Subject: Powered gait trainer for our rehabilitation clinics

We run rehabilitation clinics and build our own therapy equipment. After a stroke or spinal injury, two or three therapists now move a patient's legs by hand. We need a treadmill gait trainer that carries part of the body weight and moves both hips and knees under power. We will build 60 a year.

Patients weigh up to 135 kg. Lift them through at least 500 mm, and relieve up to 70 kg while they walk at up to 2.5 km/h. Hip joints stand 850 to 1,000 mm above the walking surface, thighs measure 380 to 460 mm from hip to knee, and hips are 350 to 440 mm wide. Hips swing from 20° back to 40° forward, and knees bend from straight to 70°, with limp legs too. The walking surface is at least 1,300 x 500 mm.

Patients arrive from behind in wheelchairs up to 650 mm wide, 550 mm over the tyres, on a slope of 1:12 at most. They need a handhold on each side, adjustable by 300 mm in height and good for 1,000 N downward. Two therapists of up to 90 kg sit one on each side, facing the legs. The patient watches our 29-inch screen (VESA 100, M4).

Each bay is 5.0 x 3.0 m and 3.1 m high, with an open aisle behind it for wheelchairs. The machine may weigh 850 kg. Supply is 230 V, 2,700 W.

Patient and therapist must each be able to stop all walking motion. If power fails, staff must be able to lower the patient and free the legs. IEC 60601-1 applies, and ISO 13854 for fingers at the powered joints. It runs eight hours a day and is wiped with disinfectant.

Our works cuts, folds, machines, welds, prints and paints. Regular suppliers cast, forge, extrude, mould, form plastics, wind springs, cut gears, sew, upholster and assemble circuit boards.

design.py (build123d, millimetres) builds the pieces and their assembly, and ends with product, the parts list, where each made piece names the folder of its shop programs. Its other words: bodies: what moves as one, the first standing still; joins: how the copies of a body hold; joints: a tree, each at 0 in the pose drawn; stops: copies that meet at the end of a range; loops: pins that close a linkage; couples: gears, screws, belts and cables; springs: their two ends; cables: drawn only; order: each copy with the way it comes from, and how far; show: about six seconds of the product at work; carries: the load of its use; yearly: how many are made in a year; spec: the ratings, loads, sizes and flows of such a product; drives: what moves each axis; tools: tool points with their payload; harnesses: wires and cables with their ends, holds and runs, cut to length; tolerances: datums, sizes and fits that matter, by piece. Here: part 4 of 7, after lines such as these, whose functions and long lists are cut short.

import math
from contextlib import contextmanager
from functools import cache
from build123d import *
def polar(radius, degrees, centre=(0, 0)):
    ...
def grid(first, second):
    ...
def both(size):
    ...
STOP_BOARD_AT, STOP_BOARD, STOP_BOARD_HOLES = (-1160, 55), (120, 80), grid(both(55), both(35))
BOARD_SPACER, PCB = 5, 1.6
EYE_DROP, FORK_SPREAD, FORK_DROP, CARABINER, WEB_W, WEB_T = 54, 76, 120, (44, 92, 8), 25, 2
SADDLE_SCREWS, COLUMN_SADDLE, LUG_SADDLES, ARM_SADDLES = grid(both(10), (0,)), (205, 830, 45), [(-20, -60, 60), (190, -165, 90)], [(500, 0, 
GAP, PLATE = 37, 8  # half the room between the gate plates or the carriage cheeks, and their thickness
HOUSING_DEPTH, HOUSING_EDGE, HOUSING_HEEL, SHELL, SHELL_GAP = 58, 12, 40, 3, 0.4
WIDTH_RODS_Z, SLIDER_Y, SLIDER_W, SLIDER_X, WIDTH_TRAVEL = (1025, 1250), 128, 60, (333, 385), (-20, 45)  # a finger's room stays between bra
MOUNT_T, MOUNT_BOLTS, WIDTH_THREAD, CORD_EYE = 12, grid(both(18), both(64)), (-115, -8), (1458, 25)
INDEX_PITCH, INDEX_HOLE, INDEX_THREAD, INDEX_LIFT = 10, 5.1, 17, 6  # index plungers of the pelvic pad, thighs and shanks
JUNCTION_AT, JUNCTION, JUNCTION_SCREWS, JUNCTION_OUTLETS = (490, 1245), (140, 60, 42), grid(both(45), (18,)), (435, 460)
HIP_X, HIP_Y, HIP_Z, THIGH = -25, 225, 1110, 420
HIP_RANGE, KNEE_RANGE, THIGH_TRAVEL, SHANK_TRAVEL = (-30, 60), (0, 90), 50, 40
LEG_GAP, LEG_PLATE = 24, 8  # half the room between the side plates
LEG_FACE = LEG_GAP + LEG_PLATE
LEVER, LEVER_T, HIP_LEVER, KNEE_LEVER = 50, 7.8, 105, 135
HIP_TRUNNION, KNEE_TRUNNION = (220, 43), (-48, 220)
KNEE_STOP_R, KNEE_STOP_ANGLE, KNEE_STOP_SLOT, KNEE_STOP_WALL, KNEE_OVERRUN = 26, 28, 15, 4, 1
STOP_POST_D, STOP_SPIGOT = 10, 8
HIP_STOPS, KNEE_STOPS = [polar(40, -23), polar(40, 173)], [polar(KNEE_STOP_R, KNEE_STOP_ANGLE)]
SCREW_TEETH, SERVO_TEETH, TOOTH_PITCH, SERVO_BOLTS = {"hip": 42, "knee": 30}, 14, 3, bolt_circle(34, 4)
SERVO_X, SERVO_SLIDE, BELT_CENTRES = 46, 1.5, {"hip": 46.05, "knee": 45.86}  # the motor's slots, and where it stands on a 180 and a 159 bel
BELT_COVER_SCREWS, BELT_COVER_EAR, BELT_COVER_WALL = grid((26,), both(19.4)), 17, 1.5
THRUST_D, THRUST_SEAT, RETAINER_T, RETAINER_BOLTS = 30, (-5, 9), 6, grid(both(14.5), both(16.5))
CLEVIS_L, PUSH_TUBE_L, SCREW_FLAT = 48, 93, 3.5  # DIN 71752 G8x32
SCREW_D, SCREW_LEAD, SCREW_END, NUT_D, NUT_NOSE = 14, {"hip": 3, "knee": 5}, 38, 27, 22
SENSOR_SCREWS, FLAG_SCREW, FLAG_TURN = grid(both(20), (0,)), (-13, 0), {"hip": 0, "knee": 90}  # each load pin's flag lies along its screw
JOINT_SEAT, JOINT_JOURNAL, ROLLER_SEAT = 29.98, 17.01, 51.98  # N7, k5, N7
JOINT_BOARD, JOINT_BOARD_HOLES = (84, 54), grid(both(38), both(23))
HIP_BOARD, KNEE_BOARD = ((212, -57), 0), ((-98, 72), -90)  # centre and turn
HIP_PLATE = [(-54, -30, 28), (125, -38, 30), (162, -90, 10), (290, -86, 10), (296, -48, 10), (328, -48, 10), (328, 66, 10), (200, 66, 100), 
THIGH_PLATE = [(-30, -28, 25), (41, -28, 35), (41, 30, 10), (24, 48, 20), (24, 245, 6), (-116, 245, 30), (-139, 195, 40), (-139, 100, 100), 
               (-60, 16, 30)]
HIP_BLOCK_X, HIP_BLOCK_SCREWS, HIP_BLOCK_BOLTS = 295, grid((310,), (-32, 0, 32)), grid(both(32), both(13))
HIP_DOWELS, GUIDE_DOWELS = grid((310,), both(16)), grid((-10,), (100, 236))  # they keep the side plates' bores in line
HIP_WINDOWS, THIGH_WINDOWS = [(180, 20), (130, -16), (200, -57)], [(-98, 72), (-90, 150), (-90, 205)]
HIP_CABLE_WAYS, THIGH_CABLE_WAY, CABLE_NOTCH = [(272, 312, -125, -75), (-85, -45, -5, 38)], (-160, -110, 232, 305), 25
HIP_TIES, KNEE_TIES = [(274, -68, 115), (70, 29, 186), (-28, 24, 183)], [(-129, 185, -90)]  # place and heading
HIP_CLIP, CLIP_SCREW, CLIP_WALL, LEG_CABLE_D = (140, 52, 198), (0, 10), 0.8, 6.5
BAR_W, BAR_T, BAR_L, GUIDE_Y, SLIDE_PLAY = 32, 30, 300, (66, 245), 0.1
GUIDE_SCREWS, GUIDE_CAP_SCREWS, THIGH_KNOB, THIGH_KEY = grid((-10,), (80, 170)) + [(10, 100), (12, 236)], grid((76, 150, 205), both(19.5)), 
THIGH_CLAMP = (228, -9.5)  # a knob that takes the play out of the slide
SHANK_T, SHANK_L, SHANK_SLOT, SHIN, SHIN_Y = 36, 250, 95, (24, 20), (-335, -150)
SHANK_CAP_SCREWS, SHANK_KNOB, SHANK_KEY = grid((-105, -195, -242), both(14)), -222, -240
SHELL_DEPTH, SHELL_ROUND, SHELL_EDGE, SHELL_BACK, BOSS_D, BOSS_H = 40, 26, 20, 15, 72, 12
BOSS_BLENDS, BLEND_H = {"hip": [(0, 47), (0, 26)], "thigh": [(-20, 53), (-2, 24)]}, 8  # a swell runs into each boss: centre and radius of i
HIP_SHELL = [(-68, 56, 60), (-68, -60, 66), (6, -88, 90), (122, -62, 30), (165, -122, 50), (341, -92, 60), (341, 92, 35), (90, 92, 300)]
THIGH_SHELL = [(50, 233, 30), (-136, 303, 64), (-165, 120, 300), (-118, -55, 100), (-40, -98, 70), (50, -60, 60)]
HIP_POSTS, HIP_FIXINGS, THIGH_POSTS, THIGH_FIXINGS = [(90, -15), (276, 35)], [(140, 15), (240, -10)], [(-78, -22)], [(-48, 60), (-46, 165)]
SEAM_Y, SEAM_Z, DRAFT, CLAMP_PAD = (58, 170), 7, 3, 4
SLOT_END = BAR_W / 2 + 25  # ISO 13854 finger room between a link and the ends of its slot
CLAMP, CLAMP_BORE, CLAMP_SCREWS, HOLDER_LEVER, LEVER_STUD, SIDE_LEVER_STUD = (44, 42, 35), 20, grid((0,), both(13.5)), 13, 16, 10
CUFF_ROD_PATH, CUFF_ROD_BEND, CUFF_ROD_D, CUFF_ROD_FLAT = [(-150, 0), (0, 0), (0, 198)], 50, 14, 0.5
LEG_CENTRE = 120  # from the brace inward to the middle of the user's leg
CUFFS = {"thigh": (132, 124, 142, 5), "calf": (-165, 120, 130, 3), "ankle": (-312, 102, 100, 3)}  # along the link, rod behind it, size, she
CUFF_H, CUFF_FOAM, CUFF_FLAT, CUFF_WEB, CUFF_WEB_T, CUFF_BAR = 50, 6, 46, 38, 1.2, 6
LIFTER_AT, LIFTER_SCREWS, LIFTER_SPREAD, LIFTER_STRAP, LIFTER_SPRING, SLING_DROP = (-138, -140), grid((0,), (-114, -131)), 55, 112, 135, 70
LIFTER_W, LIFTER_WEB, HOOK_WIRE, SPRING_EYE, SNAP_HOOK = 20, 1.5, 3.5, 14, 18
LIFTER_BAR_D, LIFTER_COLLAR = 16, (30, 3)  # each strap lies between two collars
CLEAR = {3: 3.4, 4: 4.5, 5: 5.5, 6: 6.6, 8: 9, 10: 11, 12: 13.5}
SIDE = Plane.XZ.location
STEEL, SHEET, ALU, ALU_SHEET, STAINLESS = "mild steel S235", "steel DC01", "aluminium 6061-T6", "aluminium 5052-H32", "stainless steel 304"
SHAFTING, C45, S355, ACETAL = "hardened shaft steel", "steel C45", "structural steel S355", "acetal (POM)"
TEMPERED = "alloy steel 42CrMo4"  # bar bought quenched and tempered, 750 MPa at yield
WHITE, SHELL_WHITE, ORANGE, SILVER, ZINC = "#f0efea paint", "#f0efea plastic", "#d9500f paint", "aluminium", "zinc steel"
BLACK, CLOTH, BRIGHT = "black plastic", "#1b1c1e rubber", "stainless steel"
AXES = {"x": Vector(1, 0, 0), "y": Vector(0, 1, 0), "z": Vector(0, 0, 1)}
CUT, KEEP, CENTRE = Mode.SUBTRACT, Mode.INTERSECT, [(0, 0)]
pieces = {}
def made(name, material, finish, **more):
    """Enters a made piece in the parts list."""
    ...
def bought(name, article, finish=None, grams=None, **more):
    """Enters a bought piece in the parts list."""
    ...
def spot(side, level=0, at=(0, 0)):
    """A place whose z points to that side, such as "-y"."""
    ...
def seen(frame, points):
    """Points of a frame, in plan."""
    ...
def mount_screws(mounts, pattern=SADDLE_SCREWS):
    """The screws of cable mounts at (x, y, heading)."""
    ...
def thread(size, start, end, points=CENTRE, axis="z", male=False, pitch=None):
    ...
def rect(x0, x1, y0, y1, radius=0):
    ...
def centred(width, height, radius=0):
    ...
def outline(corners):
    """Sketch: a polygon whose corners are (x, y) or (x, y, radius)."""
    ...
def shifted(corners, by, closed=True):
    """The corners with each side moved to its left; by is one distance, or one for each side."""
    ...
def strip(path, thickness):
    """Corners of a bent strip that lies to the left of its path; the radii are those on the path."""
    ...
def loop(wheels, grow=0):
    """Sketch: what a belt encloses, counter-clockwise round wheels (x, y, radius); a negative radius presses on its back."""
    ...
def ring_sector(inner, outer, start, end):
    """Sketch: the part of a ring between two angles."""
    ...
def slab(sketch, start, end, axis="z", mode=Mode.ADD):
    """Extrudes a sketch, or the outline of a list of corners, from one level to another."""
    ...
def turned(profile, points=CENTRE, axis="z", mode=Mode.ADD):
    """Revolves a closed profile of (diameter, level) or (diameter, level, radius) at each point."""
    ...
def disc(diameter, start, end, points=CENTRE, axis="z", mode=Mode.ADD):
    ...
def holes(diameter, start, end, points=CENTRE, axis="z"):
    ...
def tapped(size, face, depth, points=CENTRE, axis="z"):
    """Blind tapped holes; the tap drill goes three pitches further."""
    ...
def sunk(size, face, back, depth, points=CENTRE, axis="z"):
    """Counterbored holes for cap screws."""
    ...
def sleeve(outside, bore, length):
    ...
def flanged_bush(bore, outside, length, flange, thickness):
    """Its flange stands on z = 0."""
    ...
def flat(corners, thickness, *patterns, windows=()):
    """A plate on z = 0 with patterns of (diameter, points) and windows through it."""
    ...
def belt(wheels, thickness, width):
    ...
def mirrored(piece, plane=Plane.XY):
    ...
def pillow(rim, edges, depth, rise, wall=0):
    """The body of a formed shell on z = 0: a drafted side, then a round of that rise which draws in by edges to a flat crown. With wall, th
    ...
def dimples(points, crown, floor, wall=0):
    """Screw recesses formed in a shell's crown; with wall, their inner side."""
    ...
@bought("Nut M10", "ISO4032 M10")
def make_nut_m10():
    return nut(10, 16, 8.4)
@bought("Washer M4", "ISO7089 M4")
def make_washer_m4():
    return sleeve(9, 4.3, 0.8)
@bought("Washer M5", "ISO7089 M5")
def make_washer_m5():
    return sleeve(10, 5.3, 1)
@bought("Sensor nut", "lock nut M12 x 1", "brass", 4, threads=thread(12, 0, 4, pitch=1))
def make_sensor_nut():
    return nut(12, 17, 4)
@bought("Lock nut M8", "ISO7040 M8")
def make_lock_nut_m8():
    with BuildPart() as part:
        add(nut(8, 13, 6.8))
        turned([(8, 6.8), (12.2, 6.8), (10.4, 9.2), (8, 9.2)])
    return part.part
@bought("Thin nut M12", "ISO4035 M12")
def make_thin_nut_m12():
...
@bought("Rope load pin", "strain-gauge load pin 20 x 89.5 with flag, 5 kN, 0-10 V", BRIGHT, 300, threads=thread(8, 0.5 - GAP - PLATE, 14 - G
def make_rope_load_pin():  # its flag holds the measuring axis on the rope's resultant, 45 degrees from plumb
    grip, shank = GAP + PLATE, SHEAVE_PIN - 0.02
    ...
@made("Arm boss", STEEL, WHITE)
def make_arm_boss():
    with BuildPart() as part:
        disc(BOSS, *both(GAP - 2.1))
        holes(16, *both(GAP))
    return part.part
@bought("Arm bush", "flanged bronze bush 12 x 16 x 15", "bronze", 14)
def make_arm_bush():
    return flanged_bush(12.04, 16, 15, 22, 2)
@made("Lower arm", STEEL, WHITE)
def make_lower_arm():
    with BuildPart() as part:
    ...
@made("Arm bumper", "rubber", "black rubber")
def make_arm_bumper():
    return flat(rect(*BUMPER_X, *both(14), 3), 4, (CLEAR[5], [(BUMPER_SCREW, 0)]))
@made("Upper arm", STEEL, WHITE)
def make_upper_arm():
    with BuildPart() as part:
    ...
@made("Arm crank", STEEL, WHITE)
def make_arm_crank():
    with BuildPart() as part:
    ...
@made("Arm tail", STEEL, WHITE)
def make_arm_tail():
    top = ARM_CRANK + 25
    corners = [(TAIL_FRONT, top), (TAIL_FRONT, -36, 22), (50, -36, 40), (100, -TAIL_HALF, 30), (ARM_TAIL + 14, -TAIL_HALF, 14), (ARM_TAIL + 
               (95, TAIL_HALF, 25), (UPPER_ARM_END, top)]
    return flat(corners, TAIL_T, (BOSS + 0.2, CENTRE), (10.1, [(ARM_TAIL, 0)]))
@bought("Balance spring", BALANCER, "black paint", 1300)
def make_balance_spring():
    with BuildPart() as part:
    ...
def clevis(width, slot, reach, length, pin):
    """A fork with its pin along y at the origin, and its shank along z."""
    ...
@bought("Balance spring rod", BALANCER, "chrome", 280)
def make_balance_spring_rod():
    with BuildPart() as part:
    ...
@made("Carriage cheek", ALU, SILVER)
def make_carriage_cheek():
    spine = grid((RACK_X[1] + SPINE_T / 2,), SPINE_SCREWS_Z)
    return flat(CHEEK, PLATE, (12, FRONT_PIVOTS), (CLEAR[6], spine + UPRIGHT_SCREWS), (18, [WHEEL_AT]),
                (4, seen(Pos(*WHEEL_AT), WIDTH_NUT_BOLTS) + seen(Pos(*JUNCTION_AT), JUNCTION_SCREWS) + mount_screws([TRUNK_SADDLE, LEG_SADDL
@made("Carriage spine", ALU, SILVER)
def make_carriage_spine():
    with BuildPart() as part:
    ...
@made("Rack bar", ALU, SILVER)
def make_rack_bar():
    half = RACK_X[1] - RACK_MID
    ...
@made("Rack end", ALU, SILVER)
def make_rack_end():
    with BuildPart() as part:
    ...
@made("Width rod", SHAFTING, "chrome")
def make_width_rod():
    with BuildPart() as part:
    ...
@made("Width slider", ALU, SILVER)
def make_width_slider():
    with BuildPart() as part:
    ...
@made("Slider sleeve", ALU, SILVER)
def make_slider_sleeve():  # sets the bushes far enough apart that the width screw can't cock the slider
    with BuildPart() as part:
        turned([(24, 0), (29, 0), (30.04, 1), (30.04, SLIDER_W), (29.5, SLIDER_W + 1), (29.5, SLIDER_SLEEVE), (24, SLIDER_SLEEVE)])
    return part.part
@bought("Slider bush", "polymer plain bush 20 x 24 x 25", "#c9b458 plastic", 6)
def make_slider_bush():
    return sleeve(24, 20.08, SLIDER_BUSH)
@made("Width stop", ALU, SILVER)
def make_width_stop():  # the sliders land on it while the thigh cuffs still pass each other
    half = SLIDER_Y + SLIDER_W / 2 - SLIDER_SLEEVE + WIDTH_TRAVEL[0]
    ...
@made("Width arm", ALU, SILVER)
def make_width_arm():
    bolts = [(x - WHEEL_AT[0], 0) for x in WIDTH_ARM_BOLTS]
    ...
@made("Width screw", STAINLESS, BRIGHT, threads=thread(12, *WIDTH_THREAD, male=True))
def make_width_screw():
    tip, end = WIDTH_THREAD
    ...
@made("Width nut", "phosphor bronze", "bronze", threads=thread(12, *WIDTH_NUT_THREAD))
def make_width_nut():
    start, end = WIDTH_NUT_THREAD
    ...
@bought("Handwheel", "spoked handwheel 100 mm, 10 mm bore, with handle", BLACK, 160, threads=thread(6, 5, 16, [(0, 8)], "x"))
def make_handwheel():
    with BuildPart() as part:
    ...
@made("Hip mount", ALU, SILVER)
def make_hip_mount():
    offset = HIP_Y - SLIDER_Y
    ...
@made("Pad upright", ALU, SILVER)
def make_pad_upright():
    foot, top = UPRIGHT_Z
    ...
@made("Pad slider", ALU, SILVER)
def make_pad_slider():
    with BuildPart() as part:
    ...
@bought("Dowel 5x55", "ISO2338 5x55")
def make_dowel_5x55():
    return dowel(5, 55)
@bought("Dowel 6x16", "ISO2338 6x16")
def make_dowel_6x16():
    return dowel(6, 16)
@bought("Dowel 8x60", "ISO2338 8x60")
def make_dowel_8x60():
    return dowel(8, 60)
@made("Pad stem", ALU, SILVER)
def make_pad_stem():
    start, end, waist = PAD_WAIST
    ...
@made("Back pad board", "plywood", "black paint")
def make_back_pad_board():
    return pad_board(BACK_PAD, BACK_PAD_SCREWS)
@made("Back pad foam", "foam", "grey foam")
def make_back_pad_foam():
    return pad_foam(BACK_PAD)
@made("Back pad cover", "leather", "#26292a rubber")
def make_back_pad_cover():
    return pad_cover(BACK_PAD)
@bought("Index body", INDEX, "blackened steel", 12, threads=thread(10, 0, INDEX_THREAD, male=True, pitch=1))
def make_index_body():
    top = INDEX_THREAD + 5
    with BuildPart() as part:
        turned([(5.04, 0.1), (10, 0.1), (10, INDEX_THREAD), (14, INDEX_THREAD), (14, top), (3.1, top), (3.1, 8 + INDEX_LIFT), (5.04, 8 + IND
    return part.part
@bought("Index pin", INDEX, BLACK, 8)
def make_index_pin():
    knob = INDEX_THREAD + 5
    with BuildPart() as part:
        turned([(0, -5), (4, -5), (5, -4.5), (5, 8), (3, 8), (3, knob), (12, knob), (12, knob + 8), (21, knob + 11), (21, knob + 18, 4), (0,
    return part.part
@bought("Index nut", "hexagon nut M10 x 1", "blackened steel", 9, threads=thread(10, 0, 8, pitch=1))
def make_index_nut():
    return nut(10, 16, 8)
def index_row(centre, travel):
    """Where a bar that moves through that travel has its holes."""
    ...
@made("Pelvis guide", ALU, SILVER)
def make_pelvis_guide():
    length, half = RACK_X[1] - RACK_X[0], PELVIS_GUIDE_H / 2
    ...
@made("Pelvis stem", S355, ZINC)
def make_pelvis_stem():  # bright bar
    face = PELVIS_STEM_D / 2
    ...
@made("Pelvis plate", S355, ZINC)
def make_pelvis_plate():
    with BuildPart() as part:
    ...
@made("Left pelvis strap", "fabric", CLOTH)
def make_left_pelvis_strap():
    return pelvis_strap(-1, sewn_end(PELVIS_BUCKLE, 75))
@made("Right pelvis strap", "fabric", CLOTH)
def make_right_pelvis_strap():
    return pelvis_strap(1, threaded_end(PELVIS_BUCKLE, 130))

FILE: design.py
@made("Hip pad", "foam", CLOTH)
def make_hip_pad():  # closed-cell foam
    with BuildPart() as part:
        disc(76, 0, 8)
    return part.part


def clamp_lever(size, stud, reach):
    with BuildPart() as part:
        turned([(0, -stud), (size - 1.2, -stud), (size, 0.6 - stud), (size, 0), (size + 7, 0), (size + 10, 26, 3), (0, 26)])
        slab([(0, 12), (reach, 30, 3), (reach, 38, 3), (0, 25)], *both(4.5), "y")
    return part.part


@bought("Pad lever", "adjustable clamp lever M8 x 60", BLACK, 80, threads=thread(8, 0, -60, male=True))
def make_pad_lever():
    return clamp_lever(8, 60, 68)


@bought("Cord eye", "open eye bolt M6 x 10", BRIGHT, 15, threads=thread(6, 0, -10, male=True))
def make_cord_eye():
    with BuildPart() as part:
        turned([(0, -10), (6, -10), (6, 0), (14, 0), (10, 8), (0, 8)])
        with Locations(Pos(0, 0, 16) * Rot(0, 90, 0)):
            Torus(8, 2.5)
        slab(centred(6, 4.5), 20, 27, mode=CUT)  # the cord slips out here when the gate is opened
    return part.part


JUNCTION_SOCKETS = [(17, "x", JUNCTION[0] / 2, [(0, JUNCTION[2] / 2)]), (12, "y", -JUNCTION[1] / 2, [(x - JUNCTION_AT[0], JUNCTION[2] / 2) for x in JUNCTION_OUTLETS])]


@bought("Junction box", "passive junction box: M17 hybrid inlet, two M12 hybrid outlets, 48 V 12 A", "#222326 plastic", 260,
        threads=[t for size, axis, face, points in JUNCTION_SOCKETS for t in thread(size, face, face - math.copysign(9, face), points, axis, pitch=1)])
def make_junction_box():
    with BuildPart() as part:
        slab(centred(*JUNCTION[:2], 4), 0, JUNCTION[2])
        holes(CLEAR[4], 0, JUNCTION[2], JUNCTION_SCREWS)
        for size, axis, face, points in JUNCTION_SOCKETS:
            holes(size, face, face - math.copysign(9, face), points, axis)
    return part.part


def round_plug(size, across, length):
    with BuildPart() as part:
        turned([(0, -8), (size, -8), (size, 0), (across, 0), (across, 14), (across - 2, 15), (across - 2, length - 10), (across - 6, length), (0, length)])
    return part.part


@bought("Trunk plug", "M17 hybrid cable plug, 6 poles, 14 A", BLACK, 45, threads=thread(17, 0, -8, male=True, pitch=1))
def make_trunk_plug():
    return round_plug(17, 21, 52)


@bought("Leg plug", "M12 hybrid cable plug, 6 poles, 6 A", BLACK, 16, threads=thread(12, 0, -8, male=True, pitch=1))
def make_leg_plug():
    return round_plug(12, 15, 40)


# ---------------------------------------------------------------- joint drive, the same at both hips and both knees
# Its frame: the trunnions along y at the origin, the ball screw along -z, the motor beside it at +x.
@made("Drive housing", ALU, SILVER)
def make_drive_housing():
    half, (floor, top) = LEG_GAP - 1.1, THRUST_SEAT
    with BuildPart() as part:
        slab([(-21, -half, 5), (SERVO_X + 23, -half, 14), (SERVO_X + 23, half, 14), (-21, half, 5)], -11, top)
        slab(rect(21, 80, *both(LEG_GAP)), -11, 3, mode=CUT)
        holes(THRUST_D, floor, top)
        holes(24, -11, floor)
        for width, points in ((22.2, CENTRE), (CLEAR[4], SERVO_BOLTS)):  # the motor's pilot and screws slide in slots to tension the belt
            for at in seen(Pos(SERVO_X, 0), points):
                slab(Pos(*at) * outline(centred(width + 2 * SERVO_SLIDE, width, width / 2)), 3, top, mode=CUT)
        holes(3, 3, top, BELT_COVER_SCREWS)
        tapped(4, top, -11, RETAINER_BOLTS)
        for side in both(1):
            holes(10, side * half, side * (half - 6.5), CENTRE, "y")
    return part.part


@made("Bearing retainer", C45, "blackened steel")
def make_bearing_retainer():
    with BuildPart() as part:
        slab(centred(42, 45, 5), 0, RETAINER_T)
        holes(24, 0, RETAINER_T)
        sunk(4, RETAINER_T, 0, 4, RETAINER_BOLTS)
    return part.part


THRUST = "double-row angular contact ball bearing 3200-2RS, 10 x 30 x 14"


@bought("Screw bearing inner", THRUST, "steel", 14)
def make_screw_bearing_inner():
    return inner_ring(10, THRUST_D, 14)


@bought("Screw bearing outer", THRUST, "steel", 36)
def make_screw_bearing_outer():
    return outer_ring(10, THRUST_D, 14)


@bought("Trunnion bush", "flanged plain bush 8 x 10 x 6", "bronze", 2)
def make_trunnion_bush():
    return flanged_bush(8.04, 10, 6, 15, 1)


BALL_SCREWS = {which: f"ball screw {SCREW_D} x {lead}, 5 kN dynamic or more, machined end, nut with M{NUT_NOSE} x 1 nose" for which, lead in SCREW_LEAD.items()}


@bought("Hip ball screw", BALL_SCREWS["hip"], "steel", 145, threads=thread(8, 27, SCREW_END, male=True))
@bought("Knee ball screw", BALL_SCREWS["knee"], "steel", 145, threads=thread(8, 27, SCREW_END, male=True))
def make_ball_screw():
    shoulder, step = THRUST_SEAT[0], THRUST_SEAT[1] - 0.5
    with BuildPart() as part:
        turned([(0, -122), (SCREW_D - 2, -122), (SCREW_D, -121), (SCREW_D, shoulder), (10, shoulder), (10, step), (8, step), (8, SCREW_END), (0, SCREW_END)])
        slab(rect(SCREW_FLAT, 5, *both(4)), 15, SCREW_END, mode=CUT)
    return part.part


@bought("Hip ball nut", BALL_SCREWS["hip"], "steel", 105, threads=thread(NUT_NOSE, 0, -9, male=True, pitch=1))
@bought("Knee ball nut", BALL_SCREWS["knee"], "steel", 105, threads=thread(NUT_NOSE, 0, -9, male=True, pitch=1))
def make_ball_nut():
    with BuildPart() as part:
        turned([(SCREW_D + 0.06, -9), (NUT_NOSE, -9), (NUT_NOSE, 0), (NUT_D, 0), (NUT_D, 30), (SCREW_D + 0.06, 30)])
    return part.part


@made("Push tube", "aluminium 7075-T6", SILVER)
def make_push_tube():  # both threads carry the nut's torque, and are locked with high-strength compound
    end, bore = PUSH_TUBE_L, SCREW_D + 1
    with BuildPart() as part:
        turned([(8, 0), (18, 0), (20, 1), (20, end - 22), (NUT_D, end - 17), (NUT_D, end), (NUT_NOSE, end), (NUT_NOSE, end - 11),
                (NUT_NOSE - 1, end - 11), (NUT_NOSE - 1, end - 14), (bore, end - 14), (bore, 13), (8, 13)])
    return part.part


@bought("Clevis", "clevis G8x32 with M8 stud", ZINC, 55, threads=thread(8, CLEVIS_L, CLEVIS_L + 12, male=True))
def make_clevis():
    with BuildPart() as part:
        clevis(16, 8, 32, CLEVIS_L, 8)
        disc(8, CLEVIS_L, CLEVIS_L + 12)
    return part.part


@bought("Lever bush", "plain bush 8 x 10 x 7.5", "bronze", 2)
def make_lever_bush():
    return sleeve(10, 8.04, 7.5)


SERVO = "brushless servo motor 48 V 250 W, 0.45 N m, 1.3 N m peak, 7500 rpm, with encoder"


@bought("Leg motor", SERVO, "black paint", 620, threads=thread(4, 0, -8, SERVO_BOLTS))
def make_leg_motor():
    with BuildPart() as part:
        turned([(0, -100), (38, -100), (38, -86), (45, -85), (45, 0), (21.95, 0), (21.95, 2), (6.1, 2), (6.1, -8), (26.4, -8), (26.4, -76), (0, -76)])
        holes(4, -8, 0, SERVO_BOLTS)
    return part.part


@bought("Leg motor rotor", SERVO, "steel", 200)
def make_leg_motor_rotor():
    with BuildPart() as part:
        turned([(0, -75.9), (26, -75.9), (26, -8.1), (6, -8.1), (6, 31), (0, 31)])
        slab(rect(2.5, 4, *both(4)), 12, 31, mode=CUT)
    return part.part


def pitch_circle(teeth):
    return round(teeth * TOOTH_PITCH / math.pi, 1)


def screw_pulley(which):
    rim = pitch_circle(SCREW_TEETH[which])
    with BuildPart() as part:
        turned([(8, THRUST_SEAT[1]), (15, THRUST_SEAT[1]), (15, 15.5), (rim + 4, 15.5), (rim + 4, 16.5), (rim, 16.5), (rim, 27.5), (8, 27.5)])
        slab(rect(SCREW_FLAT, 5, *both(4)), 16, 27.5)
    return part.part


@bought("Hip screw pulley", "timing pulley 3GT, 42 teeth, 9 mm, 8 mm D bore", SILVER, 42)
def make_hip_screw_pulley():
    return screw_pulley("hip")


@bought("Knee screw pulley", "timing pulley 3GT, 30 teeth, 9 mm, 8 mm D bore", SILVER, 23)
def make_knee_screw_pulley():
    return screw_pulley("knee")


@bought("Motor pulley", "timing pulley 3GT, 14 teeth, 9 mm, 6 mm bore", SILVER, 8, threads=thread(3, 3, 7.5, [(0, 31)], "x"))
def make_motor_pulley():
    rim = pitch_circle(SERVO_TEETH)
    with BuildPart() as part:
        turned([(6, 15.5), (18, 15.5), (18, 16.5), (rim, 16.5), (rim, 26.5), (18, 26.5), (18, 27.5), (15, 27.5), (15, 34), (6, 34)])
        holes(3, 0, 8, [(0, 31)], "x")
    return part.part


def toothed_belt(which):
    return belt([(0, 0, pitch_circle(SCREW_TEETH[which]) / 2), (BELT_CENTRES[which], 0, pitch_circle(SERVO_TEETH) / 2)], 1.5, 9)


@bought("Hip toothed belt", "toothed belt 180-3GT-9, 3 mm pitch", "black rubber", 4, material="rubber")
def make_hip_toothed_belt():
    return toothed_belt("hip")


@bought("Knee toothed belt", "toothed belt 159-3GT-9, 3 mm pitch", "black rubber", 4, material="rubber")
def make_knee_toothed_belt():
    return toothed_belt("knee")


@made("Belt cover", "PA12", "grey plastic")
def make_belt_cover():  # shuts in the knee's belt, pulleys and nut behind the thigh shell's notch
    rim = THRUST_SEAT[1] + RETAINER_T + 0.4
    rooms = [([(0, 0, 18), (SERVO_X, 0, 12)], 29), ([(0, 0, 9), (SERVO_X, 0, 10.5)], SCREW_END + 1)]  # round the belt, and round nut and hub
    with BuildPart() as part:
        for wheels, top in rooms:
            slab(loop(wheels, BELT_COVER_WALL), rim, top + BELT_COVER_WALL)
        fillet(part.edges().group_by(Axis.Z)[-1], BELT_COVER_WALL)
        slab(loop([(*at, 3.5) for at in BELT_COVER_SCREWS]), rim, BELT_COVER_EAR)
        disc(7, THRUST_SEAT[1], rim, BELT_COVER_SCREWS)
        for wheels, top in rooms:
            slab(loop(wheels), rim, top, mode=CUT)
        holes(CLEAR[3], THRUST_SEAT[1], BELT_COVER_EAR, BELT_COVER_SCREWS)
    return part.part


def flag_pin(head):
    """A screw through its flag keeps it from turning and from walking out."""
    with BuildPart() as part:
        turned([(0, -15), (7, -15), (7.98, -14.5), (7.98, 0), (16, 0), (16, head), (0, head)])
        slab(rect(FLAG_SCREW[0] - 5, 0, *both(5), 3), 0, 2)
        holes(CLEAR[3], 0, 2, [FLAG_SCREW])
    return part.part


@bought("Trunnion load pin", "strain-gauge load pin 8 x 15 with flag, 2 kN", BRIGHT, 15)
def make_trunnion_load_pin():
    return flag_pin(4)


@bought("Trunnion pin", "hardened hinge pin 8 x 15 with flag", "steel", 11)
def make_trunnion_pin():
    return flag_pin(2)


# ---------------------------------------------------------------- hip and knee joints
JOINT_BEARING = "flanged ball bearing F6903-2RS, 17 x 30 x 7"


@bought("Joint bearing inner", JOINT_BEARING, "steel", 6)
def make_joint_bearing_inner():
    return inner_ring(17, 30, 7)


@bought("Joint bearing outer", JOINT_BEARING, "steel", 13)
def make_joint_bearing_outer():
    with BuildPart() as part:
        add(outer_ring(17, 30, 7))
        turned([(29, 0), (32.5, 0), (32.5, 1.5), (29, 1.5)])
    return part.part


@made("Joint shaft", STAINLESS, BRIGHT)
def make_joint_shaft():  # it is pressed into its link as far as the collar
    shoulder, end = LEG_GAP - 1.5, LEG_FACE - 1.5
    with BuildPart() as part:
        turned([(0, -end), (16, -end), (JOINT_JOURNAL, 0.5 - end), (JOINT_JOURNAL, -shoulder), (20, -shoulder), (21.06, 1 - shoulder), (21.06, BAR_T / 2),
                (25, BAR_T / 2), (25, shoulder - 1.5), (20, shoulder - 1.5), (20, shoulder), (JOINT_JOURNAL, shoulder), (JOINT_JOURNAL, end - 0.5), (16, end), (0, end)])
        holes(6.1, end - 3, end)
    return part.part


@bought("Sensor magnet", "MAGNET 6x3")
def make_sensor_magnet():
    with BuildPart() as part:
        disc(6, 0, 3)
    return part.part


@bought("Joint potentiometer", "contactless Hall potentiometer 5 V, 28 mm, flange mount", BLACK, 15)
def make_joint_potentiometer():
    with BuildPart() as part:
        disc(28, 0, 11)
        slab(centred(48, 14, 6), 0, 2)
        holes(CLEAR[3], 0, 2, SENSOR_SCREWS)
    return part.part


@made("Stop post", TEMPERED, ZINC)
def make_stop_post():  # its spigots sit in the side plates, and take the blow of a runaway drive
    spigot, tip = STOP_SPIGOT - 0.04, LEG_FACE - 0.5
    half = [(STOP_POST_D, LEG_GAP), (spigot, LEG_GAP), (spigot, tip - 0.5), (STOP_SPIGOT - 1, tip), (0, tip)]
    with BuildPart() as part:
        turned([(d, -z) for d, z in half[::-1]] + half)
        for end in both(1):
            tapped(5, end * tip, -end * 16)
    return part.part


@made("Stop buffer", "rubber", "black rubber")
def make_stop_buffer():
    return sleeve(14, STOP_POST_D, 2 * LEG_GAP - 1)


@made("Joint board", "FR4", "green plastic")
def make_joint_board():
    return flat(centred(*JOINT_BOARD, 2), PCB, (3.2, JOINT_BOARD_HOLES))


@made("Stop board", "FR4", "green plastic")
def make_stop_board():
    return flat(centred(*STOP_BOARD, 2), PCB, (3.2, STOP_BOARD_HOLES))


@bought("Board spacer", "nylon spacer 3.2 x 6 x 5", "white plastic", 0.2, material="PA6")
def make_board_spacer():
    return sleeve(6, 3.2, BOARD_SPACER)


def joint_plate(which, corners, trunnion, stops, board, *patterns):
    small = SENSOR_SCREWS + seen(Pos(*trunnion) * Rot(0, 0, FLAG_TURN[which]), [FLAG_SCREW]) + seen(Pos(*board[0]) * Rot(0, 0, board[1]), JOINT_BOARD_HOLES)
    return flat(corners, LEG_PLATE, (JOINT_SEAT, CENTRE), (8, [trunnion]), (STOP_SPIGOT, stops), (3, small), *patterns)


@made("Hip plate", ALU, SILVER)
def make_hip_plate():
    tapped_m4 = HIP_FIXINGS + mount_screws(HIP_TIES) + mount_screws([HIP_CLIP], [CLIP_SCREW])
    return joint_plate("hip", HIP_PLATE, HIP_TRUNNION, HIP_STOPS, HIP_BOARD, (CLEAR[6], HIP_BLOCK_SCREWS), (8, HIP_DOWELS), (20, HIP_POSTS), (4, tapped_m4), (32, HIP_WINDOWS))


@made("Thigh plate", ALU, SILVER)
def make_thigh_plate():
    clamp = seen(Pos(0, CUFFS["thigh"][0]), CLAMP_SCREWS)
    return joint_plate("knee", THIGH_PLATE, KNEE_TRUNNION, KNEE_STOPS, KNEE_BOARD, (CLEAR[5], GUIDE_SCREWS), (6, GUIDE_DOWELS), (10.5, [(0, THIGH_KNOB)]), (5, clamp),
                       (4, THIGH_FIXINGS + mount_screws(KNEE_TIES)), (36, THIGH_WINDOWS))


HIP_BLOCK_END = SLIDER_X[0] - MOUNT_T - HIP_X


@made("Hip block", ALU, SILVER)
def make_hip_block():
    with BuildPart() as part:
        slab(rect(HIP_BLOCK_X, HIP_BLOCK_END, *both(44), 2), *both(LEG_GAP))
        for side in both(1):
            tapped(6, side * LEG_GAP, -side * 12, HIP_BLOCK_SCREWS)
        holes(8, *both(LEG_GAP), HIP_DOWELS)
        tapped(6, HIP_BLOCK_END, -17, HIP_BLOCK_BOLTS, "x")
    return part.part


# ---------------------------------------------------------------- thigh and shank links
def link(length, thickness, lever, head=None):
    """A bar that hangs from its hub, with the drive's lever at that angle; head() adds to the hub."""
    tip, flank = polar(LEVER, lever), lever + math.degrees(math.acos((BAR_W / 2 - 9) / LEVER))
    root = (-BAR_W / 2, -BAR_W / 2 * math.tan(math.radians(flank / 2 - 90)), 20)
    slab([(-BAR_W / 2, -length, 2), (BAR_W / 2, -length, 2), (BAR_W / 2, BAR_W / 2, BAR_W / 2), (-BAR_W / 2, BAR_W / 2, BAR_W / 2)], *both(thickness / 2))
    slab(loop([(0, 0, BAR_W / 2), (*tip, 9)]), *both(LEVER_T / 2))
    slab([(0, 0), polar(9, flank, tip), root, (-BAR_W / 2, -BAR_W)], *both(LEVER_T / 2))
    if head:
        head()
    holes(21, *both(thickness / 2))
    holes(10, *both(LEVER_T / 2), [tip])


@made("Thigh bar", ALU, SILVER)
def make_thigh_bar():
    key, mouth = THIGH_KEY - THIGH, GUIDE_Y[1] - THIGH
    with BuildPart() as part:
        link(BAR_L, BAR_T, HIP_LEVER)
        slab(rect(key - THIGH_TRAVEL - 3, key + THIGH_TRAVEL + 3, *both(3.3), 3.3), BAR_W / 2 - 5, BAR_W / 2, "x", CUT)
        holes(INDEX_HOLE, *both(BAR_T / 2), grid((0,), index_row(THIGH_KNOB - THIGH, both(THIGH_TRAVEL))))
        for tick in index_row(mouth, both(THIGH_TRAVEL)):  # length scale
            slab(rect(tick - 0.6, tick + 0.6, 6, 13, 0.6), BAR_W / 2 - 0.3, BAR_W / 2, "x", CUT)
    return part.part


@made("Thigh guide", ALU, SILVER)
def make_thigh_guide():
    back = BAR_W / 2 + SLIDE_PLAY
    with BuildPart() as part:
        slab(rect(-LEG_GAP, back, *GUIDE_Y), *both(LEG_GAP))
        slab(rect(-back, back, *GUIDE_Y), *both(BAR_T / 2 + SLIDE_PLAY), mode=CUT)
        holes(5, *both(LEG_GAP), GUIDE_SCREWS)
        holes(6, *both(LEG_GAP), GUIDE_DOWELS)
        holes(10, *both(LEG_GAP), [(0, THIGH_KNOB)])
        tapped(4, back, -10, GUIDE_CAP_SCREWS, "x")
    return part.part


@made("Thigh guide cap", ALU, SILVER)
def make_thigh_guide_cap():
    return flat(rect(*GUIDE_Y, *both(LEG_GAP - 0.3), 2), 8, (CLEAR[4], GUIDE_CAP_SCREWS), (6, [(THIGH_KEY, 0)]), (8, [THIGH_CLAMP]))


@bought("Length knob", "knurled knob 24 mm with M8 x 20 stud and brass tip", BLACK, 22, threads=thread(8, 0, 20, male=True))
def make_length_knob():
    with BuildPart() as part:
        turned([(0, 0), (6, 0), (8, 1), (8, 20), (13, 20), (13, 28), (24, 30), (24, 42, 4), (0, 42)])
    return part.part


def stop_sector():
    """The knee's stop post runs in a closed slot between the side plates, where no finger reaches it"""
    first, last = KNEE_STOP_ANGLE - KNEE_RANGE[1] - KNEE_OVERRUN, KNEE_STOP_ANGLE - KNEE_RANGE[0] + KNEE_OVERRUN
    half, blend = KNEE_STOP_SLOT / 2 + KNEE_STOP_WALL, math.radians(50)
    rim, ends = KNEE_STOP_R + half, [polar(KNEE_STOP_R, angle) for angle in (first, last)]
    heel = (BAR_W / 2 * math.cos(blend) - rim) / math.sin(blend)
    slab(ring_sector(BAR_W / 2 - 2, rim, -math.degrees(blend), last), *both(SHANK_T / 2))
    slab(loop([(0, 0, BAR_W / 2), (*ends[1], half)]), *both(SHANK_T / 2))
    slab([(0, 0), (0, heel - 10), (BAR_W / 2, heel - 10), (BAR_W / 2, heel, 12), polar(rim, -math.degrees(blend))], *both(SHANK_T / 2))
    near, far = last + math.degrees(math.acos((BAR_W / 2 - half) / KNEE_STOP_R)), KNEE_LEVER - math.degrees(math.acos((BAR_W / 2 - 9) / LEVER))
    valley = polar(BAR_W / 2 / math.cos(math.radians(near - far) / 2), (near + far) / 2)
    slab([(0, 0), polar(half, near, ends[1]), (*valley, 12), polar(9, far, polar(LEVER, KNEE_LEVER))], *both(LEVER_T / 2))
    slab(ring_sector(*(KNEE_STOP_R + side for side in both(KNEE_STOP_SLOT / 2)), first, last), *both(SHANK_T / 2), mode=CUT)
    holes(KNEE_STOP_SLOT, *both(SHANK_T / 2), ends)


@made("Shank link", ALU, SILVER)
def make_shank_link():
    with BuildPart() as part:
        link(SHANK_L, SHANK_T, KNEE_LEVER, stop_sector)
        slab(rect(-SHANK_L - 10, -SHANK_SLOT, *both(SHIN[1] / 2 + SLIDE_PLAY), 6), BAR_W / 2 - SHIN[0] - 2 * SLIDE_PLAY, BAR_W / 2, "x", CUT)
        holes(5, *both(SHANK_T / 2), LIFTER_SCREWS + seen(Pos(0, CUFFS["calf"][0]), CLAMP_SCREWS))
        for side in both(1):  # seats for the shaft's collar
            holes(26, side * BAR_T / 2, side * SHANK_T / 2)
        holes(6, -BAR_W / 2, 0, [(SHANK_KEY, 0)], "x")
        tapped(4, BAR_W / 2, -10, SHANK_CAP_SCREWS, "x")
    return part.part


@made("Shank cap", ALU, SILVER)
def make_shank_cap():
    return flat(rect(-SHANK_L, -SHANK_SLOT, *both(SHANK_T / 2), 2), 8, (CLEAR[4], SHANK_CAP_SCREWS), (10, [(SHANK_KNOB, 0)]))


SHIN_X = BAR_W / 2 - SLIDE_PLAY - SHIN[0] / 2


@made("Shin bar", ALU, SILVER)
def make_shin_bar():
    with BuildPart() as part:
        slab(rect(*both(SHIN[0] / 2), *SHIN_Y, 2), *both(SHIN[1] / 2))
        slab(rect(SHANK_KEY - SHANK_TRAVEL - 3, SHANK_KEY + SHANK_TRAVEL + 3, *both(3.3), 3.3), -SHIN[0] / 2, 5 - SHIN[0] / 2, "x", CUT)
        holes(INDEX_HOLE, SHIN[0] / 2 - INDEX_LIFT, SHIN[0] / 2, grid(index_row(SHANK_KNOB, both(SHANK_TRAVEL)), (0,)), "x")
        holes(5, *both(SHIN[1] / 2), seen(Pos(0, CUFFS["ankle"][0]), CLAMP_SCREWS))
    return part.part


# ---------------------------------------------------------------- leg shells, vacuum formed and routed
@cache
def leg_form(joint, outer, wall=0):
    """Half a hip or thigh shell as a solid; with wall, the tool that it is formed over."""
    rim = HIP_SHELL if joint == "hip" else THIGH_SHELL
    edges = [SHELL_EDGE] * len(rim) if joint == "hip" else [SHELL_EDGE] * (len(rim) - 1) + [SHELL_BACK]
    crown, top = SHELL_DEPTH - wall, SHELL_DEPTH + BOSS_H - wall
    with BuildPart() as part:
        add(pillow(rim, edges, SHELL_DEPTH, SHELL_ROUND, wall))
        if outer:
            turned([(0, crown), (BOSS_D - 0.8 * wall, crown), (BOSS_D - 2 * BOSS_H - 0.8 * wall, top, 18 - wall), (14, top), (4, top - 1.5), (0, top - 1.5)])
            loft([Pos(x, 0, crown + rise) * Face(Wire.make_circle(r - 0.15 * wall)) for (x, r), rise in zip(BOSS_BLENDS[joint], (0, BLEND_H))], ruled=True)
            if joint == "thigh":  # a raised pad round the cuff's clamp
                pad = rect(-CLAMP[0] / 2 - 12, CLAMP[0] / 2 + 12, CUFFS["thigh"][0] - CLAMP[1] / 2 - 12, CUFFS["thigh"][0] + CLAMP[1] / 2 + 12, 14)
                loft([Pos(0, 0, crown + rise) * outline(shifted(pad, rise + 0.4 * wall)) for rise in (0, CLAMP_PAD)], ruled=True)
        else:
            dimples(HIP_POSTS + HIP_FIXINGS if joint == "hip" else THIGH_POSTS + THIGH_FIXINGS, SHELL_DEPTH, LEG_FACE + SHELL, wall)
    return part.part


def leg_trim(joint, outer):
    """What is routed from a leg shell: (corners, from, to) of each opening, and (diameter, points) of the holes."""
    if joint == "hip":
        back, forth = (Rot(0, 0, -end) for end in HIP_RANGE)
        swing = seen(forth, [(-SLOT_END, 0), (-SLOT_END, -130)]) + [(-40, -180)] + seen(back, [(SLOT_END, -130), (SLOT_END, 0)])
        openings = [(swing, 0, BAR_T / 2 + 3), (rect(320, 360, -47, 47), 0, LEG_GAP + 2)]
        return (openings, []) if outer else (openings + [(rect(*r), 0, CABLE_NOTCH) for r in HIP_CABLE_WAYS], [(5, HIP_POSTS + HIP_FIXINGS)])
    swing = rect(-SLOT_END, 70, -120, SLOT_END)
    openings = [(swing, 0, SHANK_T / 2 + 3), (rect(-27, 80, 196, 310, 20), 0, SHELL_DEPTH)]
    window = rect(*both(CLAMP[0] / 2 + 2), CUFFS["thigh"][0] - CLAMP[1] / 2 - 2, CUFFS["thigh"][0] + CLAMP[1] / 2 + 2, 6.5)
    return (openings + [(window, 0, SHELL_DEPTH + CLAMP_PAD)], []) if outer else (openings + [(rect(*THIGH_CABLE_WAY), 0, CABLE_NOTCH)], [(5, THIGH_POSTS + THIGH_FIXINGS)])


def seam_screw(y, side=1):
    """Where a screw sits on the thigh shell's drafted back."""
    return Pos(THIGH_SHELL[0][0], y, 0) * Rot(0, -side * DRAFT, 0) * spot("+x", 0, (0, side * SEAM_Z))


@cache
def leg_shell(joint, outer):
    with BuildPart() as part:
        add(trimmed_shell(lambda wall: leg_form(joint, outer, wall), *leg_trim(joint, outer)))
        if joint == "thigh":
            with Locations(*[seam_screw(y) for y in SEAM_Y]):
                Cylinder(2, 4 * SHELL, mode=CUT)
    return part.part


@made("Left outer hip shell", "ABS", SHELL_WHITE)
def make_left_outer_hip_shell():
    return leg_shell("hip", True)


@made("Left inner hip shell", "ABS", SHELL_WHITE)
def make_left_inner_hip_shell():
    return mirrored(leg_shell("hip", False))


@made("Right outer hip shell", "ABS", SHELL_WHITE)
def make_right_outer_hip_shell():
    return mirrored(leg_shell("hip", True))


@made("Right inner hip shell", "ABS", SHELL_WHITE)
def make_right_inner_hip_shell():
    return leg_shell("hip", False)


@made("Left outer thigh shell", "ABS", SHELL_WHITE)
def make_left_outer_thigh_shell():
    return leg_shell("thigh", True)


@made("Left inner thigh shell", "ABS", SHELL_WHITE)
def make_left_inner_thigh_shell():
    return mirrored(leg_shell("thigh", False))


@made("Right outer thigh shell", "ABS", SHELL_WHITE)
def make_right_outer_thigh_shell():
    return mirrored(leg_shell("thigh", True))


@made("Right inner thigh shell", "ABS", SHELL_WHITE)
def make_right_inner_thigh_shell():
    return leg_shell("thigh", False)


@bought("Shell washer", "EPDM washer 4.3 x 9 x 1", "grey rubber", 0.1, material="rubber")
def make_shell_washer():
    return sleeve(9, 4.3, 1)


@made("Shell post", "ABS", SHELL_WHITE)
def make_shell_post():
    with BuildPart() as part:
        disc(14, 0, SHELL_DEPTH - SHELL + LEG_FACE)
        turned([(0, 0), (3.3, 0), (3.3, 15), (0, 16)], mode=CUT)
    return part.part


@made("Seam block", "ABS", SHELL_WHITE)
def make_seam_block():
    lean = 13 * math.tan(math.radians(DRAFT))
    with BuildPart() as part:
        back = THIGH_SHELL[0][0] - SHELL
        slab([(back - 13, -13), (back - lean, -13), (back, 0), (back - lean, 13), (back - 13, 13)], *both(8), "y")
        with Locations(*[seam_screw(0, side) for side in both(1)]):
            Cylinder(1.4, 40, mode=CUT)
    return part.part


# ---------------------------------------------------------------- cuffs and foot lifters
def rod_block(height):
    slab(centred(*CLAMP[:2], 3), 0, height)
    holes(CUFF_ROD_D + 0.1, *both(CLAMP[0] / 2), [(0, CLAMP_BORE)], "x")
    sunk(5, height, 0, height - 9, CLAMP_SCREWS)


@made("Cuff clamp", ALU, SILVER)
def make_cuff_clamp():
    with BuildPart() as part:
        rod_block(CLAMP[2])
        holes(6, CLAMP_BORE, CLAMP[2])
    return part.part


@made("Cuff holder", ALU, SILVER)
def make_cuff_holder():
    with BuildPart() as part:
        rod_block(CLAMP_BORE + CUFF_ROD_D)
        holes(6, 0, CLAMP[1] / 2, [(HOLDER_LEVER, CLAMP_BORE)], "y")
    return part.part


@bought("Cuff lever", "adjustable clamp lever M6 x 16", BLACK, 35, threads=thread(6, 0, -LEVER_STUD, male=True))
def make_cuff_lever():
    return clamp_lever(6, LEVER_STUD, 58)


@bought("Side lever", "flat adjustable clamp lever M6 x 10", BLACK, 28, threads=thread(6, 0, -SIDE_LEVER_STUD, male=True))
def make_side_lever():  # it lies flat along the brace, so that the gate passes between the posts at the widest setting
    with BuildPart() as part:
        turned([(0, -SIDE_LEVER_STUD), (4.8, -SIDE_LEVER_STUD), (6, 0.6 - SIDE_LEVER_STUD), (6, 0), (13, 0), (16, 15, 2), (0, 15)])
        slab([(0, 5), (52, 6, 3), (52, 13, 3), (0, 14)], *both(4.5), "y")
    return part.part


@made("Cuff rod", TEMPERED, "blackened steel")
def make_cuff_rod():
    with BuildPart() as part:
        add(bent_rod(CUFF_ROD_PATH, CUFF_ROD_BEND, CUFF_ROD_D))
        slab(rect(CUFF_ROD_PATH[0][0], 0, -CUFF_ROD_D, CUFF_ROD_FLAT - CUFF_ROD_D / 2), *both(CUFF_ROD_D), mode=CUT)  # the lever's tip bears on this flat
    return part.part


def cuff_shell(size, sheet):
    """Its back lies on x = 0, and it opens toward -x."""
    half, radius = size / 2 + sheet, (size - CUFF_FLAT) / 2 + sheet
    with BuildPart() as part:
        slab(strip([(-half, -half), (0, -half, radius), (0, half, radius), (-half, half)], sheet), *both(CUFF_H / 2))
        slab(rect(CUFF_BAR - half, CUFF_BAR + sheet + 1 - half, *both(CUFF_WEB / 2 + 1), 1), *both(half), "y", CUT)  # for the strap
        holes(6.4, -sheet, 0, CLAMP_SCREWS, "x")  # for clinch nuts M5
    return part.part


def cuff_band(size):
    return band(size, size - 2 * CUFF_WEB_T, (size - CUFF_FLAT) / 2, CUFF_FOAM, CUFF_H, 10)


def cuff_corner(size, sheet, side, rise=0):
    """A front corner of the strap's middle line, or of a layer that far outside it."""
    half = CUFF_WEB_T / 2
    return (-sheet - size - half - rise, side * (size / 2 - half + rise), (size - CUFF_FLAT) / 2 + half + rise)

def cuff_strap(size, sheet):
    """Sewn round one slot of the shell, it crosses the leg, doubles back through the other slot, and closes on itself."""
    edge, inside, fold = -size / 2 - sheet, (size - CUFF_WEB_T) / 2, 1.6 * CUFF_WEB_T
    slot, flap, seam = edge + CUFF_BAR + 1, cuff_corner(size, sheet, 1, sheet + CUFF_WEB_T), cuff_corner(size, sheet, -1, CUFF_WEB_T + 0.2)
    return webbing([(flap[0], -18), flap, (slot, flap[1], fold), (slot, inside, fold), cuff_corner(size, sheet, 1), cuff_corner(size, sheet, -1), (slot, -inside, fold), (slot, -flap[1], fold),
                    (edge - 3, -flap[1], 4), (edge - 14, seam[1], 4), seam, (seam[0], -20)], CUFF_WEB, CUFF_WEB_T)


def cuff_fastener(size, sheet):
    """Hook tape on the strap's end and loop tape on its run, drawn closed."""
    corner = cuff_corner(size, sheet, 1, (CUFF_WEB_T + sheet) / 2)
    return webbing([(corner[0], -18), corner, (-size / 2 - sheet - 4, corner[1])], CUFF_WEB, sheet)


@made("Thigh cuff", ALU_SHEET, "black paint")
def make_thigh_cuff():
    return cuff_shell(*CUFFS["thigh"][2:])


@made("Calf cuff", ALU_SHEET, "black paint")
def make_calf_cuff():
    return cuff_shell(*CUFFS["calf"][2:])


@made("Ankle cuff", ALU_SHEET, "black paint")
def make_ankle_cuff():
    return cuff_shell(*CUFFS["ankle"][2:])


@made("Thigh band", "foam", CLOTH)
def make_thigh_band():
    return cuff_band(CUFFS["thigh"][2])


@made("Calf band", "foam", CLOTH)
def make_calf_band():
    return cuff_band(CUFFS["calf"][2])


@made("Ankle band", "foam", CLOTH)
def make_ankle_band():
    return cuff_band(CUFFS["ankle"][2])


@made("Thigh strap", "fabric", CLOTH)
def make_thigh_strap():
    return cuff_strap(*CUFFS["thigh"][2:])


@made("Calf strap", "fabric", CLOTH)
def make_calf_strap():
    return cuff_strap(*CUFFS["calf"][2:])


@made("Ankle strap", "fabric", CLOTH)
def make_ankle_strap():
    return cuff_strap(*CUFFS["ankle"][2:])


@bought("Thigh fastener", "sew-on hook-and-loop tape 38 mm", CLOTH, 4, material="fabric")
def make_thigh_fastener():
    return cuff_fastener(*CUFFS["thigh"][2:])


@bought("Calf fastener", "sew-on hook-and-loop tape 38 mm", CLOTH, 3.5, material="fabric")
def make_calf_fastener():
    return cuff_fastener(*CUFFS["calf"][2:])


@bought("Ankle fastener", "sew-on hook-and-loop tape 38 mm", CLOTH, 3, material="fabric")
def make_ankle_fastener():
    return cuff_fastener(*CUFFS["ankle"][2:])


@made("Lifter arm", ALU, SILVER)
def make_lifter_arm():
    x, y = LIFTER_AT
    corners = [(14, -104, 4), (x + 12, -116, 12), (x + 4, -84, 5), (x - 20, -84, 5), (x - 20, y - 16, 30), (14, -141, 4)]
    return flat(corners, 8, (CLEAR[5], LIFTER_SCREWS), (CLEAR[8], [LIFTER_AT]))


LIFTER_SEATS = [[SHANK_T / 2 + LEG_CENTRE + strap + side for side in both(LIFTER_W / 2 + 1)] for strap in both(LIFTER_SPREAD)]
LIFTER_BAR = LIFTER_SEATS[1][1] + LIFTER_COLLAR[1]


@made("Lifter bar", ALU, SILVER)
def make_lifter_bar():
    with BuildPart() as part:
        disc(LIFTER_BAR_D, 0, LIFTER_BAR)
        for start, end in LIFTER_SEATS:
            disc(LIFTER_COLLAR[0], start - LIFTER_COLLAR[1], start)
            disc(LIFTER_COLLAR[0], end, end + LIFTER_COLLAR[1])
        tapped(8, 0, 16)
    return part.part


HOOK_BIGHT = HOOK_WIRE / 2 + LIFTER_WEB - BITE  # outside radius of webbing round an eye
LIFTER_BUCKLE = Pos(-8, -76) * Rot(0, 0, -90) * Rot(180, 0, 0)


@made("Lifter strap", "fabric", CLOTH)
def make_lifter_strap():  # a loop round the bar and the spring's eye; its buckle takes up the shank's setting, and sets the pull
    top, eye = 8 + UNDER, HOOK_WIRE / 2 + UNDER
    foot = BITE - LIFTER_STRAP - eye
    around = [(-top, top - BITE, top - 0.5), (top, top - BITE, top - 0.5), (top, -20, top), (eye + 1, foot, FOLD), (-eye - 1, foot, FOLD), (-top, foot + 16, top)]
    return webbing([*sewn_end(LIFTER_BUCKLE, 30)[::-1], *around, *threaded_end(LIFTER_BUCKLE, 110)], LIFTER_W)


@bought("Lifter buckle", "steel ladder buckle for 20 mm webbing", "blackened steel", 16)
def make_lifter_buckle():
    return buckle(LIFTER_W)


def wire_eye(length):
    return bent_rod([c[:2] for c in rect(*both(14), -length, 0)], 4, HOOK_WIRE, close=True)


@bought("Lifter spring", "tension spring 15 x 2, 1.5 N/mm, 120 mm free, with swivel eyes", BRIGHT, 55)
def make_lifter_spring():
    coils = range(SPRING_EYE + 5, LIFTER_SPRING - SPRING_EYE - 7, 3)
    with BuildPart() as part:
        turned([(0, 1 - SPRING_EYE), (9, 1 - SPRING_EYE), *[p for y in coils for p in ((12, -y), (15, -y - 1), (15, -y - 2))], (12, -coils[-1] - 3),
                (9, SPRING_EYE - LIFTER_SPRING - 1), (0, SPRING_EYE - LIFTER_SPRING - 1)], CENTRE, "y")
        add([Pos(0, y) * Rot(0, 90, 0) * wire_eye(SPRING_EYE) for y in (0, SPRING_EYE - LIFTER_SPRING)])
    return part.part


@bought("Snap hook", "wire snap hook for 20 mm webbing", BRIGHT, 8)
def make_snap_hook():
    return wire_eye(SNAP_HOOK + HOOK_WIRE)


@made("Foot sling", "fabric", CLOTH)
def make_foot_sling():
    outer, inner = (LIFTER_SPREAD - side for side in both(HOOK_BIGHT + 1.5))
    end = [(outer, -22, 0), (outer, HOOK_BIGHT, HOOK_BIGHT), (inner, HOOK_BIGHT, HOOK_BIGHT), (inner, -SLING_DROP, 25)]
    edge = [(-SLING_DROP - 10, WEB_W), (27 - SLING_DROP, WEB_W), (-23, 10), (10, 10)]  # the ends narrow to pass the hooks
    with BuildPart() as part:
        slab(strip(end + [(-x, y, r) for x, y, r in end[::-1]], LIFTER_WEB), *both(WEB_W))
        slab([(y, -z) for y, z in edge] + edge[::-1], *both(2 * LIFTER_SPREAD), "x", KEEP)
    return part.part

# ---------------------------------------------------------------- where each copy goes, in the order of assembly
places, bodies, joins, order = {}, {"frame": []}, [], []
joints, stops, loops, couples, drives, springs, tools = [], [], [], [], [], [], []
benches, electrics, harnesses = [order], {}, []
UP, REARWARD, LEFT = Vector(0, 0, 1), Vector(1, 0, 0), Vector(0, -1, 0)
FACING_REAR = Plane.YZ.location
# Metric screws and nuts in the braces, pivots, posts, weight support and treadmill drive go in with medium-strength thread locker.
SCREWS = {"Cap": "ISO4762 M", "Button": "ISO7380 M", "Set": "ISO4026 M", "Tapping": "TAPPING "}


def where(frame, *at):
    return [round(v, 3) for v in (frame * Pos(*at or (0, 0, 0))).position]


def toward(frame, side):
    """A side of a frame, such as "+z", as a direction in the product."""
    way = (frame * Pos(AXES[side[1]] * int(side[0] + "1"))).position - frame.position if isinstance(side, str) else side
    return [round(v, 6) for v in way]


def fit(piece, body, place, way="+z", travel=40, in_place=None, along=None, via=(), **held):
    """Places the next copy. way: the side that it comes from, or None if it comes with the copy before; via: points on its way; held: weld=copy, press=copy and so on."""
    places.setdefault(piece, []).append(place)
    copy = f"{piece}-{len(places[piece])}"
    bodies.setdefault(body, []).append(copy)
    for how, others in held.items():
        joins.extend([copy, other, how] for other in ([others] if isinstance(others, str) else others))
    if way is None:
        benches[-1][-1]["put"].append(copy)
    elif in_place:
        benches[-1].append({"put": [copy], "in_place": in_place})
    elif along:
        benches[-1].append({"put": [copy], "along": along})
    elif via:
        stations = [place.position, place.position + Vector(toward(place, way)) * travel, *map(Vector, via)]
        benches[-1].append({"put": [copy], "path": [[round(v, 3) for v in b - a] for a, b in zip(stations, stations[1:])]})
    else:
        benches[-1].append({"put": [copy], "from": toward(place, way), "travel": travel})
    return copy


@contextmanager
def aside(name, way, travel=100, then=None):
    """What is fitted inside is built on a bench, and comes in as one. then: a second move on its way out."""
    benches.append([])
    yield
    steps = benches.pop()
    moves = {"path": [list(Vector(way) * travel), list(then)]} if then else {"from": list(way), "travel": travel}
    benches[-1] += [{"group": name, "steps": steps}, {"put": ["@" + name], **moves}]

def screws(kind, size, length, body, frame, side="+z", level=0, points=CENTRE, clear=2, via=()):
    name = f"{kind} screw {'M' * (kind != 'Tapping')}{size}x{length}"
    pieces[name] = {"bought": f"{SCREWS[kind]}{size}x{length}", "finish": "blackened steel" if kind in ("Cap", "Set") else BRIGHT}
    return [fit(name, body, frame * spot(side, level, p), travel=length + clear, via=via) for p in points]


def shell_screws(kind, size, length, body, seats):
    """Soft washers take up the varying wall of the formed shells."""
    for seat in seats:
        fit("Housing washer" if size == 6 else "Shell washer", body, seat, travel=20)
        screws(kind, size, length, body, seat, "+z", 0.85, clear=10)


def washered_screws(body, frame, side, level, points):
    for at in points:
        seat = frame * spot(side, level, at)
        fit("Washer M5", body, seat, travel=12)
        screws("Button", 5, 16, body, seat, "+z", 1)


def tray_screws(length, frame, level, points):
    for at in points:
        fit("Washer M5", "frame", frame * Pos(*at, level), travel=12)
    screws("Cap", 5, length, "frame", frame, "+z", level + 1, points)


def fit_sensor(piece, place, way, nut_at):
    fit(piece, "frame", place, way, 40 if way == "-z" else 30)
    fit("Sensor nut", "frame", place * Pos(0, 0, nut_at), way, 26)


def bearing(name, place, housing, shaft, way="+z", **held):
    return fit(name + " outer", housing, place, way, 20, **held), fit(name + " inner", shaft, place, None)


def joint(name, kind, on, moves, frame, side, travel=None, **more):
    joints.append({"name": name, "type": kind, "on": on, "moves": moves, "at": where(frame), "axis": toward(frame, side), **({"range": list(travel)} if travel else {}), **more})


def stop(name, *ends):
    stops.extend({"joint": name, "at": at, "between": list(pair)} for at, *pair in ends)


def outward(side, y, x=0, z=0):
    """An upright place whose z points out to the left (side 1) or to the right (side -1)."""
    return Pos(x, -side * y, z) * Rot(0, 0, 90 - 90 * side) * SIDE


def fit_board(name, body, frame, corners):
    for at in corners:
        fit("Board spacer", body, frame * Pos(*at))
    board = fit(name, body, frame * Pos(0, 0, BOARD_SPACER))
    screws("Cap", 3, 12, body, frame, "+z", BOARD_SPACER + PCB, corners)
    return board


def fit_saddle(body, plane, mount, side, level):
    """Screws a tie saddle at (x, y, heading) of a plane, on a face that looks to that side."""
    seat = plane * Pos(*mount[:2]) * Rot(0, 0, mount[2]) * spot(side, level)
    saddle = fit("Tie saddle", body, seat, travel=10)
    screws("Button", 4, 8, body, seat, "+z", 2, SADDLE_SCREWS)
    return saddle


def fit_pin(body, frame, piece="Pivot pin"):
    pin = fit(piece, body, frame, travel=2 * (GAP + PLATE) + 2)
    end = frame * spot("-z", -GAP - PLATE)
    if piece == "Pivot pin":
        screws("Button", 8, 12, body, end)
    else:
        fit_pin_washer(body, end)
    return pin


def fit_pin_washer(body, end):
    fit("Pin washer", body, end, travel=12)
    screws("Button", 8, 12, body, end, "+z", 2)


def fit_clevis_pin(size, body, frame, grip):
    fit(f"Clevis pin {size}", body, frame * Pos(0, 0, grip / 2), travel=grip + 6)
    fit(f"E-clip {size - 2}", body, frame * spot("-z", -grip / 2 - 0.2), "+x", 12)


def fit_index(name, body, seat, via=()):
    """An index plunger whose seat is the face of the bar that it locks. Gives its pin, and the pose that frees the bar."""
    lock = name + " lock"
    plunger = [fit("Index body", body, seat, travel=25, via=via), fit("Index pin", lock, seat, None)]
    joint(lock, "slide", body, lock, seat, "+z", (0, INDEX_LIFT))
    stop(lock, (0, *plunger), (INDEX_LIFT, *plunger))
    return plunger[1], {lock: INDEX_LIFT}
